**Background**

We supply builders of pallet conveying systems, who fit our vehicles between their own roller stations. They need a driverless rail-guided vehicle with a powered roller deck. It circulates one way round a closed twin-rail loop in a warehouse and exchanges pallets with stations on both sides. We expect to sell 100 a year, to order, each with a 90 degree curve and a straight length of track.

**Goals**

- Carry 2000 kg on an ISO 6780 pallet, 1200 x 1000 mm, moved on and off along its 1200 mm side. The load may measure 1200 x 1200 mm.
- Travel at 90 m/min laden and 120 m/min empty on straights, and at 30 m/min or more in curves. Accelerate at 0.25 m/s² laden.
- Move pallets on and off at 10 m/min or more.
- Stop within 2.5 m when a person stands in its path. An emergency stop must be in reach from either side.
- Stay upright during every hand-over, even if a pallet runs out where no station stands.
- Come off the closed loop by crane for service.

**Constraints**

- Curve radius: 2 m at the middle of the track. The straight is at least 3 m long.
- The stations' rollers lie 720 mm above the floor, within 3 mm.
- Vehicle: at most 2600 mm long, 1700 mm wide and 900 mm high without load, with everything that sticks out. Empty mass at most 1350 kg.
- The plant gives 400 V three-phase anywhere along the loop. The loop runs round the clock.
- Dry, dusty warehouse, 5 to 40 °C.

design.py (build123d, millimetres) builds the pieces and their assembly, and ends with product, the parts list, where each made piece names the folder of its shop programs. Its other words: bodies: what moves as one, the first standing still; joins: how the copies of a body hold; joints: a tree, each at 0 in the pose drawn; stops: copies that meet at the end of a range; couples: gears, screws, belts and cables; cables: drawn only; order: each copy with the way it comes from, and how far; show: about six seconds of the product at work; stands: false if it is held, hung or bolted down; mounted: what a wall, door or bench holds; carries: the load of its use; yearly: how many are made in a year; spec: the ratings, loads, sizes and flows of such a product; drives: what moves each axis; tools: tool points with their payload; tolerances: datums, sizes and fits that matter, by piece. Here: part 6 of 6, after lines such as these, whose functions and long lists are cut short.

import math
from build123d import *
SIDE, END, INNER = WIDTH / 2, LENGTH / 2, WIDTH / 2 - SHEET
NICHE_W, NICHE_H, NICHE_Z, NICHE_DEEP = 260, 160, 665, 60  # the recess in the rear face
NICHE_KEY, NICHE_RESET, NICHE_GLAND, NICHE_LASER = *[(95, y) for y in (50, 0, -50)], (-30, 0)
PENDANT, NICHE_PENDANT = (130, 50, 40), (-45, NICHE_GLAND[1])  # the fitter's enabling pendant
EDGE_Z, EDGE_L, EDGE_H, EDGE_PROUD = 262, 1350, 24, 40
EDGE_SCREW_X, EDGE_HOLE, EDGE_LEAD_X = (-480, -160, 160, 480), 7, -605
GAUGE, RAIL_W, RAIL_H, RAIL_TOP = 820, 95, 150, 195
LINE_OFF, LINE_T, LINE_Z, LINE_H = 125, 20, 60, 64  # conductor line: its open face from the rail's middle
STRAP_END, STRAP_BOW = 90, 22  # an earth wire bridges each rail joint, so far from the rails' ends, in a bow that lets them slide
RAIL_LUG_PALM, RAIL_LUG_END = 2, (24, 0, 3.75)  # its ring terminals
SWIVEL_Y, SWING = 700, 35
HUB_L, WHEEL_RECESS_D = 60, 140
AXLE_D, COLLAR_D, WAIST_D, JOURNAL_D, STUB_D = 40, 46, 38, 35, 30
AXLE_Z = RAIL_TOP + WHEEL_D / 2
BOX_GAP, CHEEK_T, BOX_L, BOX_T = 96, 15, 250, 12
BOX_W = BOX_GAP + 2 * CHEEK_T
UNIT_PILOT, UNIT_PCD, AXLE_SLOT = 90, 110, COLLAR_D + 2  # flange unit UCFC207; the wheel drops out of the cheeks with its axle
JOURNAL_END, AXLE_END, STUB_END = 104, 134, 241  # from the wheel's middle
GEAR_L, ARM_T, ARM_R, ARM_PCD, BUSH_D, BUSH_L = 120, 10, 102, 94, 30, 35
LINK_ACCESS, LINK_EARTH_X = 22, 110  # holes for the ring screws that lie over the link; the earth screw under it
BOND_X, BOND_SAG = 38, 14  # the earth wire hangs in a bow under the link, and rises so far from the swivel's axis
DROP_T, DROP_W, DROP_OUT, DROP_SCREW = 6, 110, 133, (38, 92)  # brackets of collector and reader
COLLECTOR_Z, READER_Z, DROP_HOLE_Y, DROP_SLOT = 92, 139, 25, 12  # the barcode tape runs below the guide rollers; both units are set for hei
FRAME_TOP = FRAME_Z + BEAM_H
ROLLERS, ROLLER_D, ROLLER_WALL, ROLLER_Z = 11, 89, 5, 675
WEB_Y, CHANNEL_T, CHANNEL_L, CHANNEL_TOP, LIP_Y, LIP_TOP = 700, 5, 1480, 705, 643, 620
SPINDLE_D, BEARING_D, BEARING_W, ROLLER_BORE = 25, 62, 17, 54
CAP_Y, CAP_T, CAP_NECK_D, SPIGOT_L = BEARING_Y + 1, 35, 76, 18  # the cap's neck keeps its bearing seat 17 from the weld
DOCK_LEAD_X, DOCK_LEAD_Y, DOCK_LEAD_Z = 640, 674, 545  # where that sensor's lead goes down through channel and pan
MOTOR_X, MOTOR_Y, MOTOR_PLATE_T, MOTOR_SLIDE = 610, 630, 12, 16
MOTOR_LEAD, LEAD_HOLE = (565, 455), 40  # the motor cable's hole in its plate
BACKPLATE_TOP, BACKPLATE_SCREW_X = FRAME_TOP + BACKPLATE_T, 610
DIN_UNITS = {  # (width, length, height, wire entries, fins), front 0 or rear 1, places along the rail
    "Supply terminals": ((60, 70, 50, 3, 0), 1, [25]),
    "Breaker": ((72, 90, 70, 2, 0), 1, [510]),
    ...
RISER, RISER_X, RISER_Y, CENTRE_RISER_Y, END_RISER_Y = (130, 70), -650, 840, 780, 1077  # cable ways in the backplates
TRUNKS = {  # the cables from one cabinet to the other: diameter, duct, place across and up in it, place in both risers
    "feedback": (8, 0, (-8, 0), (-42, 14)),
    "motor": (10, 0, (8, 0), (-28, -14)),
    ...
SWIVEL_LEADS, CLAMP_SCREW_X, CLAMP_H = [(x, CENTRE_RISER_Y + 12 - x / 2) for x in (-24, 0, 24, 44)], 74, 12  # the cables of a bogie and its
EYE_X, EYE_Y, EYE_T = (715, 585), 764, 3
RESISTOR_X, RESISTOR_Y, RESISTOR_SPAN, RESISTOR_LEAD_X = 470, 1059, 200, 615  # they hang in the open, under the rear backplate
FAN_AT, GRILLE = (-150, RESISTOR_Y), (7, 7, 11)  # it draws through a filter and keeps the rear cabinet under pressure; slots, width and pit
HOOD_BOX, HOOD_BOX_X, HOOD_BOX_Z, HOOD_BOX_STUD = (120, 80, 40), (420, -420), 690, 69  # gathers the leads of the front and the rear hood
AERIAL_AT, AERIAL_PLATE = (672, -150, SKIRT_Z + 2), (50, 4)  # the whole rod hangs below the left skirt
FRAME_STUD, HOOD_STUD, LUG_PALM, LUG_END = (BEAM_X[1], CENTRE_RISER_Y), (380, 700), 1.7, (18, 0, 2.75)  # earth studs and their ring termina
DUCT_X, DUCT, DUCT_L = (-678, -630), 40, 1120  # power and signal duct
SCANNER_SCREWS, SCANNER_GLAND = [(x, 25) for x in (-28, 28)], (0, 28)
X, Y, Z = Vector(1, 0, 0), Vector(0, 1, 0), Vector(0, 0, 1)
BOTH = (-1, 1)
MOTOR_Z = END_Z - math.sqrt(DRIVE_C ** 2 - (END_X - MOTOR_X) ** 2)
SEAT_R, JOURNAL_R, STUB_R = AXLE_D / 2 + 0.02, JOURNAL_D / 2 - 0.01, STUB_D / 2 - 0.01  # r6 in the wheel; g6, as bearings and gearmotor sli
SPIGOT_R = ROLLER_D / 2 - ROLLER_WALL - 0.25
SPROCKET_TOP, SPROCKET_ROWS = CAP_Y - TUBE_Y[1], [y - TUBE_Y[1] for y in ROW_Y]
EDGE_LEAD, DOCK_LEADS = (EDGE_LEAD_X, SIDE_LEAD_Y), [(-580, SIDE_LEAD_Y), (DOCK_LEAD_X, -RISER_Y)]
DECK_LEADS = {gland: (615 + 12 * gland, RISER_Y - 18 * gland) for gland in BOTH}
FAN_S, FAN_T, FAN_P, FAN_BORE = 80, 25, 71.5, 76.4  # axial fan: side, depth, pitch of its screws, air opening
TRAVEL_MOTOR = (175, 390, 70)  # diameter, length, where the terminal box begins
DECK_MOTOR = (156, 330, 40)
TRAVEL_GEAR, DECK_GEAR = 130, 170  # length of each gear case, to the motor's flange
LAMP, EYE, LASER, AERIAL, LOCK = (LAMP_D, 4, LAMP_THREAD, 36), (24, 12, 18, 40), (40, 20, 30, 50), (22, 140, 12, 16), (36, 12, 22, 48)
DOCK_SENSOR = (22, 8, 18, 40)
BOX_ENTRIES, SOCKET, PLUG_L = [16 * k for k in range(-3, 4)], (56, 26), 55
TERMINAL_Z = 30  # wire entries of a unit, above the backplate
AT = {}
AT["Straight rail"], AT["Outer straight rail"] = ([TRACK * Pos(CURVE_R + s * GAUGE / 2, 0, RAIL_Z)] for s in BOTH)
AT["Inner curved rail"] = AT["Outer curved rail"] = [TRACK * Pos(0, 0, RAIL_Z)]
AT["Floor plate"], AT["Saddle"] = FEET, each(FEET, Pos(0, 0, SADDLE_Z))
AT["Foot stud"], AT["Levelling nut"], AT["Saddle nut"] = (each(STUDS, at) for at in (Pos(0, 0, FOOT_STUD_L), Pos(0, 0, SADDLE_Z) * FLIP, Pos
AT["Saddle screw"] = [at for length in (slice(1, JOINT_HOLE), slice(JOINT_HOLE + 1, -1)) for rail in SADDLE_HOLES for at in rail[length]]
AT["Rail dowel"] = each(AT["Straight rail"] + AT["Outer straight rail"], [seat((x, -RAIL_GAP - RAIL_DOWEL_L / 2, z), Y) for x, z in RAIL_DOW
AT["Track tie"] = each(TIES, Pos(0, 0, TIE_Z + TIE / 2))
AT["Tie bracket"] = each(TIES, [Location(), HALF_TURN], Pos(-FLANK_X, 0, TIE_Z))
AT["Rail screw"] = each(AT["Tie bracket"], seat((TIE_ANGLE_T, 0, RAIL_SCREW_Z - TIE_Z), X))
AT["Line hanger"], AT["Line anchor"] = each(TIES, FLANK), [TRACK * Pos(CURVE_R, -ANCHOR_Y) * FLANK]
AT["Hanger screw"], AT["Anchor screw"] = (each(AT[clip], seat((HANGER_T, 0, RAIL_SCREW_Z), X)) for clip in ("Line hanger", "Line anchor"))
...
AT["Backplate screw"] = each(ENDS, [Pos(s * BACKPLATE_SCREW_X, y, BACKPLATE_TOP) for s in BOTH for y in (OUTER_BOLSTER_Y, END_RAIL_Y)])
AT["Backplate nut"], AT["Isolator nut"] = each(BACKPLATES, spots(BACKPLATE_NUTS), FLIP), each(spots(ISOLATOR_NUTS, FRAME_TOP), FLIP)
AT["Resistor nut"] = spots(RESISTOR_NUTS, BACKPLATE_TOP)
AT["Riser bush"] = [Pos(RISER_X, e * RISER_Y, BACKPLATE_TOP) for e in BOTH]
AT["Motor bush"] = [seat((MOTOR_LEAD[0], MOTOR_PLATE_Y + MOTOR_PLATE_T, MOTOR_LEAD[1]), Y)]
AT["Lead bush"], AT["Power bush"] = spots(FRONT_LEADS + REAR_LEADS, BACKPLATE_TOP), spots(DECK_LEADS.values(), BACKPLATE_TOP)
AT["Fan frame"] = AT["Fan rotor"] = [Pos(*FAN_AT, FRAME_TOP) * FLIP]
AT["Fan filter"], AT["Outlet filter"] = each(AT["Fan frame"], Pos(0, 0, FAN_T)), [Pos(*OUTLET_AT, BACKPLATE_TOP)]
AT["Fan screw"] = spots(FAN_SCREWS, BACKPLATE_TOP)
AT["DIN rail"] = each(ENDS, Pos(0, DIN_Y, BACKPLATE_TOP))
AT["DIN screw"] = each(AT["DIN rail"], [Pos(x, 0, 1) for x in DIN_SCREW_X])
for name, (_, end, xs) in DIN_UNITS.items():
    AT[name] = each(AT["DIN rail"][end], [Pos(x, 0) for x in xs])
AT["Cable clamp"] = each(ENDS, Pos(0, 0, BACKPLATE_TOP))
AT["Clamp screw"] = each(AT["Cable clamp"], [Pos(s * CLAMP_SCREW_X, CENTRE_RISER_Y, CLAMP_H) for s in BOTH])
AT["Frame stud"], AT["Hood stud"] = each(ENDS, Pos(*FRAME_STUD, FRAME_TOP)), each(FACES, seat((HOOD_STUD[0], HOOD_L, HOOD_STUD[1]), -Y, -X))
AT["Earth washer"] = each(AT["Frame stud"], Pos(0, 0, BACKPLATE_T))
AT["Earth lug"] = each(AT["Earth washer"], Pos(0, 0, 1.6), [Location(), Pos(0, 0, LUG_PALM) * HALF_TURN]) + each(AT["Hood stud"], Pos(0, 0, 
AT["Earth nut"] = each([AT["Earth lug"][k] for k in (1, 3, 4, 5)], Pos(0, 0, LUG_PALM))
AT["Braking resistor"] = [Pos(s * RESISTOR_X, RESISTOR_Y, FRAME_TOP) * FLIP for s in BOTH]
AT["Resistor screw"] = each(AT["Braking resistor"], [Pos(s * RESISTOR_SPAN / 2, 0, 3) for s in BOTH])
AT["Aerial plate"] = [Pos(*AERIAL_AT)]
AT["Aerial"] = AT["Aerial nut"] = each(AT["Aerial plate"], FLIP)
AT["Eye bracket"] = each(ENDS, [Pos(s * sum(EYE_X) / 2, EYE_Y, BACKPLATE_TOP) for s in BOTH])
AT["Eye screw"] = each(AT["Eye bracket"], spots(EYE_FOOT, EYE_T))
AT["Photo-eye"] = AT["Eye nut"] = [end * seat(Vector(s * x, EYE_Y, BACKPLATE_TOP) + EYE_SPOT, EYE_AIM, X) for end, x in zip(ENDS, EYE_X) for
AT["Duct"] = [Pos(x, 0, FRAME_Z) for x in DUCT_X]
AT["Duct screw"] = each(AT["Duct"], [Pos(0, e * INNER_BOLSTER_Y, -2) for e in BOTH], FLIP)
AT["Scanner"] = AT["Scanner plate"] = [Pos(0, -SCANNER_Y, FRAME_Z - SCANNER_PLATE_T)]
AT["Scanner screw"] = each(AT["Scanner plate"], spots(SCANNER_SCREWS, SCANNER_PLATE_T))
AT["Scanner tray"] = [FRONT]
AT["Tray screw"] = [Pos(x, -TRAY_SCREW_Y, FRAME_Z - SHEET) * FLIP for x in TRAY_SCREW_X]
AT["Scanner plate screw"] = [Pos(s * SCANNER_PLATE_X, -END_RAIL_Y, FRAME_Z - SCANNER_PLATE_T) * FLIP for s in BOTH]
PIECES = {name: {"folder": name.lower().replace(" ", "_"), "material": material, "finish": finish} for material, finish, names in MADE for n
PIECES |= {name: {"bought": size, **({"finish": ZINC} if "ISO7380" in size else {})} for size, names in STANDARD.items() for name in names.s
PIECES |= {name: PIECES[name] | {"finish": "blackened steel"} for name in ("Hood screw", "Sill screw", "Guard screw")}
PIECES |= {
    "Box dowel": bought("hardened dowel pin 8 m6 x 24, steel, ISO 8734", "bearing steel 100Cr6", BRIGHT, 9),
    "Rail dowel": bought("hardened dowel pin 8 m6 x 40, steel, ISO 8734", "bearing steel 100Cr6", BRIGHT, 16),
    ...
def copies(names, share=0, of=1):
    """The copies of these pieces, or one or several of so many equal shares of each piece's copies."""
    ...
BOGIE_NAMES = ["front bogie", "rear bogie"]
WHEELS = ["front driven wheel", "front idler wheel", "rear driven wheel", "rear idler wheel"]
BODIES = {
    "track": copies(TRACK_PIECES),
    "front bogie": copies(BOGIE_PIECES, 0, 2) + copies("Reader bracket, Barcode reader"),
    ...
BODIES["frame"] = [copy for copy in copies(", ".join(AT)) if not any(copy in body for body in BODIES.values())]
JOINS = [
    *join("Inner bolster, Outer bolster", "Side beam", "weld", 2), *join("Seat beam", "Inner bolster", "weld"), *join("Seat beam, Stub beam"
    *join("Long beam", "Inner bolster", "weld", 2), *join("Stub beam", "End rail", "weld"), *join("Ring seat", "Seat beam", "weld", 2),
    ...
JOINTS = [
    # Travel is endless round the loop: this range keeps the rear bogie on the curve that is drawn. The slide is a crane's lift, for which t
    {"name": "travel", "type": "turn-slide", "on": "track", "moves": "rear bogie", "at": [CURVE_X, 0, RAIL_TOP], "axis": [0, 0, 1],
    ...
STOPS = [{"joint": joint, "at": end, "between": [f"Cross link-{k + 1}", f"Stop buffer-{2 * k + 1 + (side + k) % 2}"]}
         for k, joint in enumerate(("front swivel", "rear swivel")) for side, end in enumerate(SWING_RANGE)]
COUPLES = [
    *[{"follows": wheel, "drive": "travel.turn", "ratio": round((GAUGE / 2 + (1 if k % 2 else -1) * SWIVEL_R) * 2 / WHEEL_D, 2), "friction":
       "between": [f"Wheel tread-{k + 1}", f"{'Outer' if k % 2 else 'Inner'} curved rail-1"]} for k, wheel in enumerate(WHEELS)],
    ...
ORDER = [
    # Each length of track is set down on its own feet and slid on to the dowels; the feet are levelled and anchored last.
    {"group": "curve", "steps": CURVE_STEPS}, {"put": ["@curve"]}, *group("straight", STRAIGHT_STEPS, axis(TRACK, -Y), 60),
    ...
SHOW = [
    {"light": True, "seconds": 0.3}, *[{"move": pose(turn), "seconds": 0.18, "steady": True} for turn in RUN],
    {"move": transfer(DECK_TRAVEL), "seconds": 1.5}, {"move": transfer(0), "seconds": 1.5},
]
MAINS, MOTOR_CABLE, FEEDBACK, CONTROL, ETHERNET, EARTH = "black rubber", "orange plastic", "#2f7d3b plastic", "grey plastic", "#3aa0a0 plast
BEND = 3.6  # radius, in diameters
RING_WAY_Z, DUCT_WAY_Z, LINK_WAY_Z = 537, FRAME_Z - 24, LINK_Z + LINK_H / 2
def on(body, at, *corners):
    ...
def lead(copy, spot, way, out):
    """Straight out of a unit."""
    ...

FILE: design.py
def entry(copy, k, side, out):
    """Out of the wire entry k of a unit on a DIN rail, toward the deck (-1) or away from it (1)."""
    wide, long, _, poles, _ = DIN_UNITS[copy.rsplit("-", 1)[0]][0]
    return lead(copy, ((k - (poles - 1) / 2) * wide / poles, side * long / 2, TERMINAL_Z), Y * side, out)


def through_ring(k, x, z):
    """From this height up the axis of a swivel, whose swing only twists it, to the foot of the riser."""
    e = BOTH[k]
    y = dict(SWIVEL_LEADS)[e * x]
    return [(BOGIE_NAMES[k], Vector(x, e * SWIVEL_Y, z)), ("frame", Vector(x, e * SWIVEL_Y, RING_WAY_Z)), ("frame", Vector(x, e * y, RING_WAY_Z))]


def motor_lead(k, gland, x):
    """From the upper (1) or lower (-1) gland of a travel motor."""
    across, z = AXLE_END + GEAR_L / 2 + TRAVEL_MOTOR[0] / 2 + 27 - GAUGE / 2, AXLE_Z + 22 * gland
    start = -BOTH[k] * (TRAVEL_GEAR + TRAVEL_MOTOR[2] - 22)
    return on(BOGIE_NAMES[k], BOGIES[k], (across, start, z), (across, 0.25 * start, z)) + through_ring(k, x, z)


def link_lead(k, out, y, z, x):
    """From a unit that hangs outside a wheel box, through the gland in the end of the cross link."""
    s = -BOTH[k]
    corners = [(s * out, y, z), (s * out, 95, z), (s * out, 95, LINK_WAY_Z), (s * out, 0, LINK_WAY_Z), (s * 120, 0, LINK_WAY_Z)]
    return on(BOGIE_NAMES[k], BOGIES[k], *corners) + through_ring(k, x, LINK_WAY_Z)


def deck_lead(gland):
    y, z = MOTOR_Y - DECK_GEAR - DECK_MOTOR[2] + 20, MOTOR_Z + DECK_MOTOR[0] / 2 + 27
    x, high = MOTOR_LEAD[0], MOTOR_LEAD[1] + 7 * gland
    return on("frame", Location(), (MOTOR_X + 22 * gland, y, z), (MOTOR_X + 22 * gland, y + 50, z), (x, MOTOR_Y - 40, high), (x, WEB_Y + 20, high),
              (*DECK_LEADS[gland], high))


def trunk(name, finish, front, front_z, rear_z, rear):
    """From a unit in the front cabinet down the riser, along its duct, and up to a unit in the rear one; it crosses each cabinet at that height."""
    d, k, (across, up), (x, y) = TRUNKS[name]
    half = [(DUCT_X[k] + across, DUCT_L / 2 + 40), (RISER_X + x, RISER_Y - 90)]
    way = [(RISER_X + x, y - RISER_Y), *[(a, -b) for a, b in half[::-1]], *half, (RISER_X + x, y + RISER_Y)]
    return cable(d, finish, front, front_z, on("frame", Pos(0, 0, DUCT_WAY_Z + up), *way), rear_z, rear)


def edge_lead():
    return on("frame", Location(), (EDGE_LEAD_X, 16 - END, EDGE_Z), (*EDGE_LEAD, EDGE_Z))


def dock_lead(k):
    """From a dock sensor down through the pan, and under it to its grommet in the front backplate."""
    x, y = DOCK_LEADS[k]
    sensor = lead(f"Dock sensor-{k + 1}", (0, 0, -DOCK_SENSOR[3]), -Z, CHANNEL_L / 2 - DOCK_SENSOR[3] - DOCK_LEAD_X)
    return sensor + on("frame", Pos(0, 0, DOCK_LEAD_Z), (BOTH[k] * DOCK_LEAD_X, -DOCK_LEAD_Y), (x, -EYE_Y), (x, y))


def pendant_lead():
    """From the pendant through its gland; the spiral is drawn straight"""
    (x, y), end, middle, high = NICHE_GLAND, NICHE_PENDANT[0] + PENDANT[0] / 2, PENDANT[2] / 2, NICHE_DEEP - 10
    return on("frame", AT["Niche"][0], (end, y, middle), (end + 10, y, middle), (end + 10 + high - middle, y, high), (x, y, high), (x, y, -75))


def bogie_bond(k):
    """Fine-stranded wire from the lug under a cross link, up through both its bushes beside the other cables; its slack takes the whole swing."""
    start = on(BOGIE_NAMES[k], AT["Bogie lug"][k], LUG_END, Vector(LUG_END) + X * 8, (LINK_EARTH_X - BOND_X, 0, BOND_SAG))
    foot = start[-1][1]
    return start + [("frame", Vector(foot.X, foot.Y, RING_WAY_Z)), through_ring(k, BOTH[k] * SWIVEL_LEADS[-1][0], 0)[-1]]


def box_entry(k, n, side, out=20):
    """Out of the entry n of a hood's junction box, below (-1) or above (1)."""
    return lead(f"Hood box-{k + 1}", (BOX_ENTRIES[n], side * HOOD_BOX[1] / 2, HOOD_BOX[2] / 2), Y * side, out)


def hood_bow(k, gland, *corners):
    """From a hood's plug down to the backplate, where the lead lies in a bow that lets the hood rise clear before it is unplugged."""
    plug = lead(f"Hood plug-{k + 1}", (14 * gland, 0, PLUG_L), Z, 40)
    foot = plug[-1][1]
    return plug + on("frame", Pos(0, 0, BACKPLATE_TOP + TERMINAL_Z), (foot.X, foot.Y, 0), *[(x, BOTH[k] * y, 0) for x, y in corners])


def resistor_lead(k):
    return lead(f"Braking resistor-{k + 1}", (BOTH[k] * (RESISTOR_SPAN / 2 - 12), 0, 18), X * BOTH[k], RESISTOR_LEAD_X - RESISTOR_X - RESISTOR_SPAN / 2 + 12)


def fan_lead(high):
    low, y = FRAME_TOP - FAN_T / 2 - 5, END_RISER_Y
    return on("frame", Location(), (FAN_AT[0] + FAN_S / 2 - 0.2, FAN_AT[1], low), (0, y, low), (0, y, high), (0, y - 45, high))


def aerial_lead():
    x, y, z = AERIAL_AT
    return on("frame", Location(), (x, y, z + AERIAL[3]), (x, y, DUCT_WAY_Z), (x, -RISER_Y, DUCT_WAY_Z))


def rail_bond():
    """From the lug on the right rail to the back of the conductor line."""
    back = LINE_OFF - RAIL_W / 2 - LINE_T
    return on("track", AT["Rail lug"][0], (50, 0, back), (50, 0, RAIL_LUG_END[2]), RAIL_LUG_END)


def rail_strap(k):
    """From the straight across a rail joint to the curve."""
    straight, curve = (on("track", AT["Rail lug"][n + k], RAIL_LUG_END, (STRAP_END / 2, 0, RAIL_LUG_END[2])) for n in (1, 3))
    return cable(7, EARTH, straight + on("track", AT["Rail lug"][1 + k], (STRAP_END, 0, STRAP_BOW)), curve)


def cable(d, finish, *parts):
    """The parts are lists of corners, the last of them from its far end; a number between two is the height at which the cable crosses over."""
    parts, corners = [*parts[:-1], parts[-1][::-1]], []
    for k, part in enumerate(parts):
        corners += part if isinstance(part, list) else [("frame", Vector(p.X, p.Y, part)) for _, p in (parts[k - 1][-1], parts[k + 1][0]) if abs(p.Z - part) > 1]
    ways = [(b - a).normalized() for (_, a), (_, b) in zip(corners, corners[1:])]
    through = [(*corners[0], ways[0])]
    for (body, corner), before, after in zip(corners[1:], ways, ways[1:]):
        cut = BEND * d * math.tan(math.radians(before.get_angle(after)) / 2)
        through += [(body, corner - before * cut, before), (body, corner + after * cut, after)] if cut > 0.5 else []
    through.append((*corners[-1], ways[-1]))
    return {"d": d, "finish": finish, "through": [[body, [round(v, 1) for v in p], [round(v, 3) for v in way]] for body, p, way in through]}


CABLES = [
    # 400 V
    cable(10, MAINS, link_lead(1, (GAUGE + BOX_W) / 2 + DROP_OUT - 8, 50, COLLECTOR_Z, -24), 715, entry("Supply terminals-1", 2, 1, 40)),
    cable(10, MAINS, entry("Supply terminals-1", 2, -1, 40), 724, lead("Isolator-1", (-25, 14.5, -46), -X, 40)),
    cable(10, MAINS, lead("Isolator-1", (25, -14.5, -46), X, 55), 695, entry("Breaker-1", 1, 1, 40)),
    cable(8, MAINS, entry("Breaker-1", 0, -1, 35), 603, entry("Contactor-1", 1, -1, 35)),
    cable(8, MAINS, entry("Contactor-1", 0, 1, 35), 603, entry("Contactor-2", 1, 1, 35)),
    cable(8, MAINS, entry("Contactor-2", 0, -1, 70), 685, entry("Distribution block-1", 3, -1, 85)),
    cable(8, MAINS, entry("Distribution block-1", 1, 1, 55), 603, entry("Deck inverter-1", 2, 1, 45)),
    cable(8, MAINS, entry("Distribution block-1", 2, 1, 80), 603, entry("Travel inverter-2", 3, 1, 35)),
    cable(8, MAINS, entry("Distribution block-1", 3, 1, 90), 603, entry("Travel inverter-1", 3, 1, 40)),
    cable(7, MAINS, entry("Breaker-1", 1, -1, 30), 745, entry("Power supply-1", 1, 1, 30)),
    # Motors, brakes, encoders and braking resistors
    cable(10, MOTOR_CABLE, motor_lead(1, 1, 0), 715, entry("Travel inverter-2", 3, -1, 65)),
    cable(8, FEEDBACK, motor_lead(1, -1, 24), 695, entry("Travel inverter-2", 1, -1, 40)),
    trunk("motor", MOTOR_CABLE, motor_lead(0, 1, -24), 715, 745, entry("Travel inverter-1", 0, -1, 70)),
    trunk("feedback", FEEDBACK, motor_lead(0, -1, 0), 760, 665, entry("Travel inverter-1", 2, -1, 40)),
    cable(10, MOTOR_CABLE, deck_lead(1), 770, entry("Deck inverter-1", 2, -1, 75)),
    cable(8, FEEDBACK, deck_lead(-1), 670, entry("Deck inverter-1", 0, -1, 75)),
    cable(6, MAINS, entry("Travel inverter-1", 2, 1, 25), 695, resistor_lead(0)),
    cable(6, MAINS, entry("Travel inverter-2", 2, 1, 25), 650, resistor_lead(1)),
    # 24 V and the stop circuit
    cable(6, CONTROL, entry("Power supply-1", 0, -1, 35), 603, entry("Rear terminals-1", 6, -1, 40)),
    trunk("24 V", CONTROL, entry("Front terminals-1", 6, -1, 40), 700, 695, entry("Rear terminals-1", 0, -1, 70)),
    trunk("safety", CONTROL, entry("Safety relay-1", 4, -1, 55), 715, 715, entry("Rear terminals-1", 1, -1, 35)),
    trunk("stop relay", CONTROL, entry("Safety relay-1", 3, -1, 25), 705, 735, entry("Stop relay-1", 1, -1, 50)),
    trunk("deck relay", CONTROL, entry("Safety relay-1", 2, -1, 95), 735, 755, entry("Deck relay-1", 0, -1, 80)),
    trunk("contactors", CONTROL, entry("Safety relay-1", 1, -1, 22), 700, 725, entry("Contactor-2", 1, -1, 65)),
    cable(5, CONTROL, entry("Contactor-2", 0, 1, 50), 700, entry("Contactor-1", 1, 1, 50)),
    cable(5, CONTROL, entry("Rear terminals-1", 5, 1, 70), 715, entry("Stop relay-1", 0, 1, 35)),
    cable(5, CONTROL, entry("Stop relay-1", 3, 1, 40), 765, entry("Deck relay-1", 0, 1, 50)),

    cable(6, CONTROL, entry("Stop relay-1", 2, -1, 22), 650, entry("Travel inverter-2", 2, -1, 25)),
    cable(6, CONTROL, entry("Stop relay-1", 0, -1, 70), 710, entry("Travel inverter-1", 3, -1, 30)),
    cable(6, CONTROL, entry("Deck relay-1", 1, -1, 22), 700, entry("Deck inverter-1", 1, -1, 25)),
    cable(4, CONTROL, fan_lead(635), 635, entry("Rear terminals-1", 4, 1, 95)),
    cable(8, CONTROL, entry("Front terminals-1", 0, -1, 55), 670, entry("Safety relay-1", 5, -1, 95)),
    cable(5, CONTROL, entry("Safety relay-1", 0, -1, 25), 603, entry("PLC-1", 2, -1, 35)),
    cable(6, CONTROL, lead("Scanner-1", (*SCANNER_GLAND, 14), Z, 40), 603, entry("Safety relay-1", 0, 1, 25)),
    cable(5, CONTROL, edge_lead(), 670, entry("Safety relay-1", 5, 1, 20)),
    cable(5, CONTROL, dock_lead(0), 685, entry("Safety relay-1", 4, 1, 30)),
    cable(5, CONTROL, dock_lead(1), 700, entry("Safety relay-1", 1, 1, 50)),
    cable(7, CONTROL, entry("Front terminals-1", 1, -1, 50), 655, entry("PLC-1", 3, -1, 30)),
    cable(5, CONTROL, entry("Front terminals-1", 2, -1, 20), 645, entry("Ethernet switch-1", 3, -1, 20)),
    cable(5, CONTROL, entry("Front terminals-1", 3, -1, 90), 710, entry("Radio client-1", 1, -1, 70)),
    # Hoods
    cable(10, CONTROL, hood_bow(0, -1, (250, 1112), (-430, 1112)), entry("Front terminals-1", 1, 1, 60)),
    cable(10, CONTROL, hood_bow(1, -1, (250, 1040), (-485, 1040)), entry("Rear terminals-1", 3, 1, 60)),
    cable(5, CONTROL, lead("Touch screen-1", (-60, 30, -36), -Z, 20), 625, box_entry(0, 6, -1)),
    cable(6, ETHERNET, lead("Touch screen-1", (60, 30, -36), -Z, 35), 618, box_entry(0, 5, -1)),
    cable(5, CONTROL, lead("Lamp-1", (0, 0, -LAMP[3]), -Z, 20), 615, box_entry(0, 4, -1)),
    cable(5, CONTROL, lead("Lamp-2", (0, 0, -LAMP[3]), -Z, 20), 610, box_entry(0, 0, -1)),
    cable(5, CONTROL, lead("Lamp-3", (0, 0, -LAMP[3]), -Z, 20), 610, box_entry(1, 6, -1)),
    cable(5, CONTROL, lead("Lamp-4", (0, 0, -LAMP[3]), -Z, 20), 755, box_entry(1, 0, 1)),
    *[cable(5, CONTROL, lead(f"Emergency stop contacts-{k + 1}", (5, -14, -46), -Z, 20), 773, box_entry(k, n, 1)) for k, n in enumerate((0, 4))],
    cable(5, CONTROL, lead("Panel key switch contacts-1", (10, -15, -43), -Z, 20), 761, box_entry(1, 1, 1)),
    cable(6, CONTROL, pendant_lead(), 615, box_entry(1, 3, -1)),
    cable(5, CONTROL, lead("Reset contacts-1", (-10, 14, -50), -Z, 25), 767, box_entry(1, 3, 1)),
    cable(5, CONTROL, lead("Laser sensor-1", (0, 0, -LASER[3]), -Z, 20), 752, box_entry(1, 2, 1)),
    # Sensors
    cable(6, CONTROL, link_lead(0, (GAUGE + BOX_W) / 2 + DROP_OUT - 25, 50, READER_Z, 24), 603, entry("PLC-1", 0, -1, 25)),
    cable(5, CONTROL, lead("Photo-eye-1", (0, 0, -EYE[3]), -Z, 20), 660, entry("Front terminals-1", 4, -1, 20)),
    cable(5, CONTROL, lead("Photo-eye-2", (0, 0, -EYE[3]), -Z, 20), 705, entry("Front terminals-1", 5, -1, 35)),
    cable(5, CONTROL, lead("Photo-eye-3", (0, 0, -EYE[3]), -Z, 45), 645, entry("Rear terminals-1", 2, -1, 20)),
    cable(5, CONTROL, lead("Photo-eye-4", (0, 0, -EYE[3]), -Z, 20), 715, entry("Rear terminals-1", 3, -1, 65)),
    # Network
    cable(6, ETHERNET, entry("PLC-1", 0, 1, 25), 603, entry("Ethernet switch-1", 3, 1, 25)),
    cable(6, ETHERNET, entry("Ethernet switch-1", 0, 1, 25), 603, entry("Radio client-1", 1, 1, 25)),
    cable(6, ETHERNET, hood_bow(0, 1, (40, 1035), (40, 985), (120, 985)), entry("Ethernet switch-1", 2, 1, 25)),
    trunk("Ethernet", ETHERNET, entry("Ethernet switch-1", 0, -1, 30), 740, 650, entry("Travel inverter-1", 0, 1, 80)),
    cable(6, ETHERNET, entry("Travel inverter-1", 1, 1, 35), 650, entry("Travel inverter-2", 0, 1, 40)),
    cable(6, ETHERNET, entry("Travel inverter-2", 1, 1, 25), 660, entry("Deck inverter-1", 0, 1, 25)),
    cable(4, MAINS, entry("Radio client-1", 0, -1, 85), 645, aerial_lead()),
    # Earth
    cable(4, EARTH, entry("Supply terminals-1", 0, -1, 25), 635, lead("Earth lug-3", LUG_END, X, 75)),
    cable(4, EARTH, entry("Supply terminals-1", 0, 1, 50), 635, entry("Distribution block-1", 0, 1, 40)),
    cable(4, EARTH, entry("Distribution block-1", 0, -1, 75), 730, entry("Rear terminals-1", 4, -1, 75)),
    cable(4, EARTH, entry("Front terminals-1", 0, 1, 40), 705, lead("Earth lug-1", LUG_END, X, 50)),
    *[cable(4, EARTH, bogie_bond(k), 725, lead(f"Earth lug-{2 * k + 2}", LUG_END, X, 20)) for k in (0, 1)],
    *[cable(4, EARTH, lead(f"Earth lug-{5 + k}", LUG_END, X, 20), 778, box_entry(k, 5, 1)) for k in (0, 1)],
    cable(7, EARTH, rail_bond()), rail_strap(0), rail_strap(1),
]

product = {
    "name": "Twin-rail loop pallet vehicle (rail guided vehicle) with roller deck",
    "yearly": 100,
    "pieces": PIECES,
    "bodies": BODIES,
    "joins": JOINS,
    "joints": JOINTS,
    "stops": STOPS,
    "couples": COUPLES,
    "drives": [  # laden travel takes 79 N m at each wheel at 0.3 m/s2, the deck 60 N m; the empty speed is run at 67 Hz
        *[{"joint": WHEELS[2 * k], "by": copies("Travel gearmotor, Travel gearmotor shaft", k, 2), "rated": 95, "peak": 190, "speed": 1146, "brake": True} for k in (0, 1)],
        {"joint": "deck drive", "by": copies("Deck gearmotor, Deck gearmotor shaft"), "rated": 140, "peak": 250, "speed": 292, "brake": True},
    ],
    "tools": [{"on": f"Roller spindle-{ROLLERS // 2 + 1}", "at": [0, 0, ROLLER_Z], "payload_kg": 2000}],  # the load stands over the middle of the deck
    "carries": [{"on": copies("Roller tube")[1:-1], "newtons": 19620},
                {"on": copies("Roller tube")[-2:-1], "newtons": 19620}],  # at the hand-over to a low station, the pallet tips on the last roller but one
    # Rails: 400 V three-phase 16 A, from the conductor line through collector, supply terminals, isolator and breaker; 24 V 10 A, from the power supply.
    # The plant feeds and fuses the conductor line elsewhere on the loop
    # 400 V: behind the breaker lie the power supply, and the two contactors in series, which feed the distribution block and the three inverters.
    # Earth: the fourth pole, with two shoes, ends at the supply terminals, ahead of all switches; from there to the frame's stud and the terminals,
    # from the frame to each bogie, and through each hood's plug to its stud. The track is bonded to the same pole by 16 mm2;
    # a wire of that size bridges each rail joint, and the screwed ties join the two rails.
    # Each gearmotor has two cables to its inverter: 3 phases and earth, 1.5 mm2, for the motor (3.5 A, 7 A at peak), and one for brake and encoder.
    # The travel inverters each have a braking resistor.
    # 24 V: rear terminals with their fuses, fan, trunk in the signal duct, front terminals; from there PLC, safety relay, switch and radio client.
    # Inputs of the safety relay: scanner, safety edge and both dock sensors by their own cables; the front stop button and the overhang eyes through
    # the front terminals; the rear stop button, reset button, key switch and pendant through the rear terminals and the safety trunk.
    # It switches three things apart, each by its own cable, which also reads the contacts back:
    # - the stop relay, whose six contacts lie in both safe-torque-off channels and the brake supply of the two travel inverters;
    # - the deck relay, whose three do the same for the deck inverter; the cables from both relays also keep the inverters' controls on 24 V;
    # - the two contactors, each on an output of its own.
    # Stop buttons and edge open all three. The scanner opens the relays only, so 400 V stays on: for its warning field after the inverters
    # have ramped down at 0.6 m/s2, for its protective field of 2.5 m at once. A brake gives 1.0 kN at a wheel that grips with 1.17 kN when empty,
    # and the two stop the vehicle in 1.2 m empty and 1.8 m laden.
    # The deck relay closes only at rest, while a dock sensor sees a station's reflector; it opens when the pallet reaches the overhang eye of a side that has none.
    # The stop relay stays open while the deck relay is closed and, unless the key is at manual, while an overhang eye sees the pallet.
    # The loop is run one way. With the key at manual, the safety relay passes over scanner and edge, and closes the stop relay only while the pendant's
    # enabling switch is held in its middle position; the fitter walks beside the vehicle and jogs it either way at 0.15 m/s. Without power, it is pushed
    # with the brakes' release levers set.
    # Lamps, screen, laser sensor and switches are wired to their hood's box, and one plug takes all that to the terminals; no 400 V lead goes to a hood.
    # Lamps, laser sensor and jog buttons reach the PLC through the terminals, and the safety relay tells it the mode; the barcode reader has its own cable to it.
    "cables": CABLES,
    "order": ORDER,
    "show": SHOW,
    "tolerances": {  # js and JS are centred on the sizes as drawn, which makes the wheel seats 40 r6, the journals 35 g6 and the bearing seats 62 M7
        **{axle: {"general": "ISO 2768-mK", "datums": [[COLLAR_D / 2 - 2, 0, -HUB_L / 2], [-SEAT_R, 0, 0]],
                  "features": [{"at": [-r, 0, z], "size": "js6", "position": 0.02, "ra": 0.8} for r, z in ((JOURNAL_R, -80), (SEAT_R, 0), (JOURNAL_R, 80))]}
           for axle in ("Driven axle", "Idler axle")},
        "Box cheek": {"general": "ISO 2768-mK", "datums": [[0, UNIT_PCD / 2, CHEEK_T / 2], [0, UNIT_PILOT / 2, 0]], "features": [{"at": [0, UNIT_PILOT / 2, 0], "size": "H8"}]},
        **{end: {"general": "ISO 2768-mK", "datums": [[ROLLER_D / 2 - 2, 0, 0], [SPIGOT_R, 0, -SPIGOT_L / 2]],
                 "features": [{"at": [0, 0, top - BEARING_W / 2], "size": "JS7", "position": 0.05, "ra": 1.6}]} for end, top in (("Roller cap", CAP_T), ("Twin sprocket", SPROCKET_TOP))},
        "together": [["Link pad", "Box top"]],
    },
    "stands": False,
    "mounted": copies("Floor plate"),
    "spec": {"grams": 1188000 + 290000,
             "volts": 400, "watts": 4000},
}
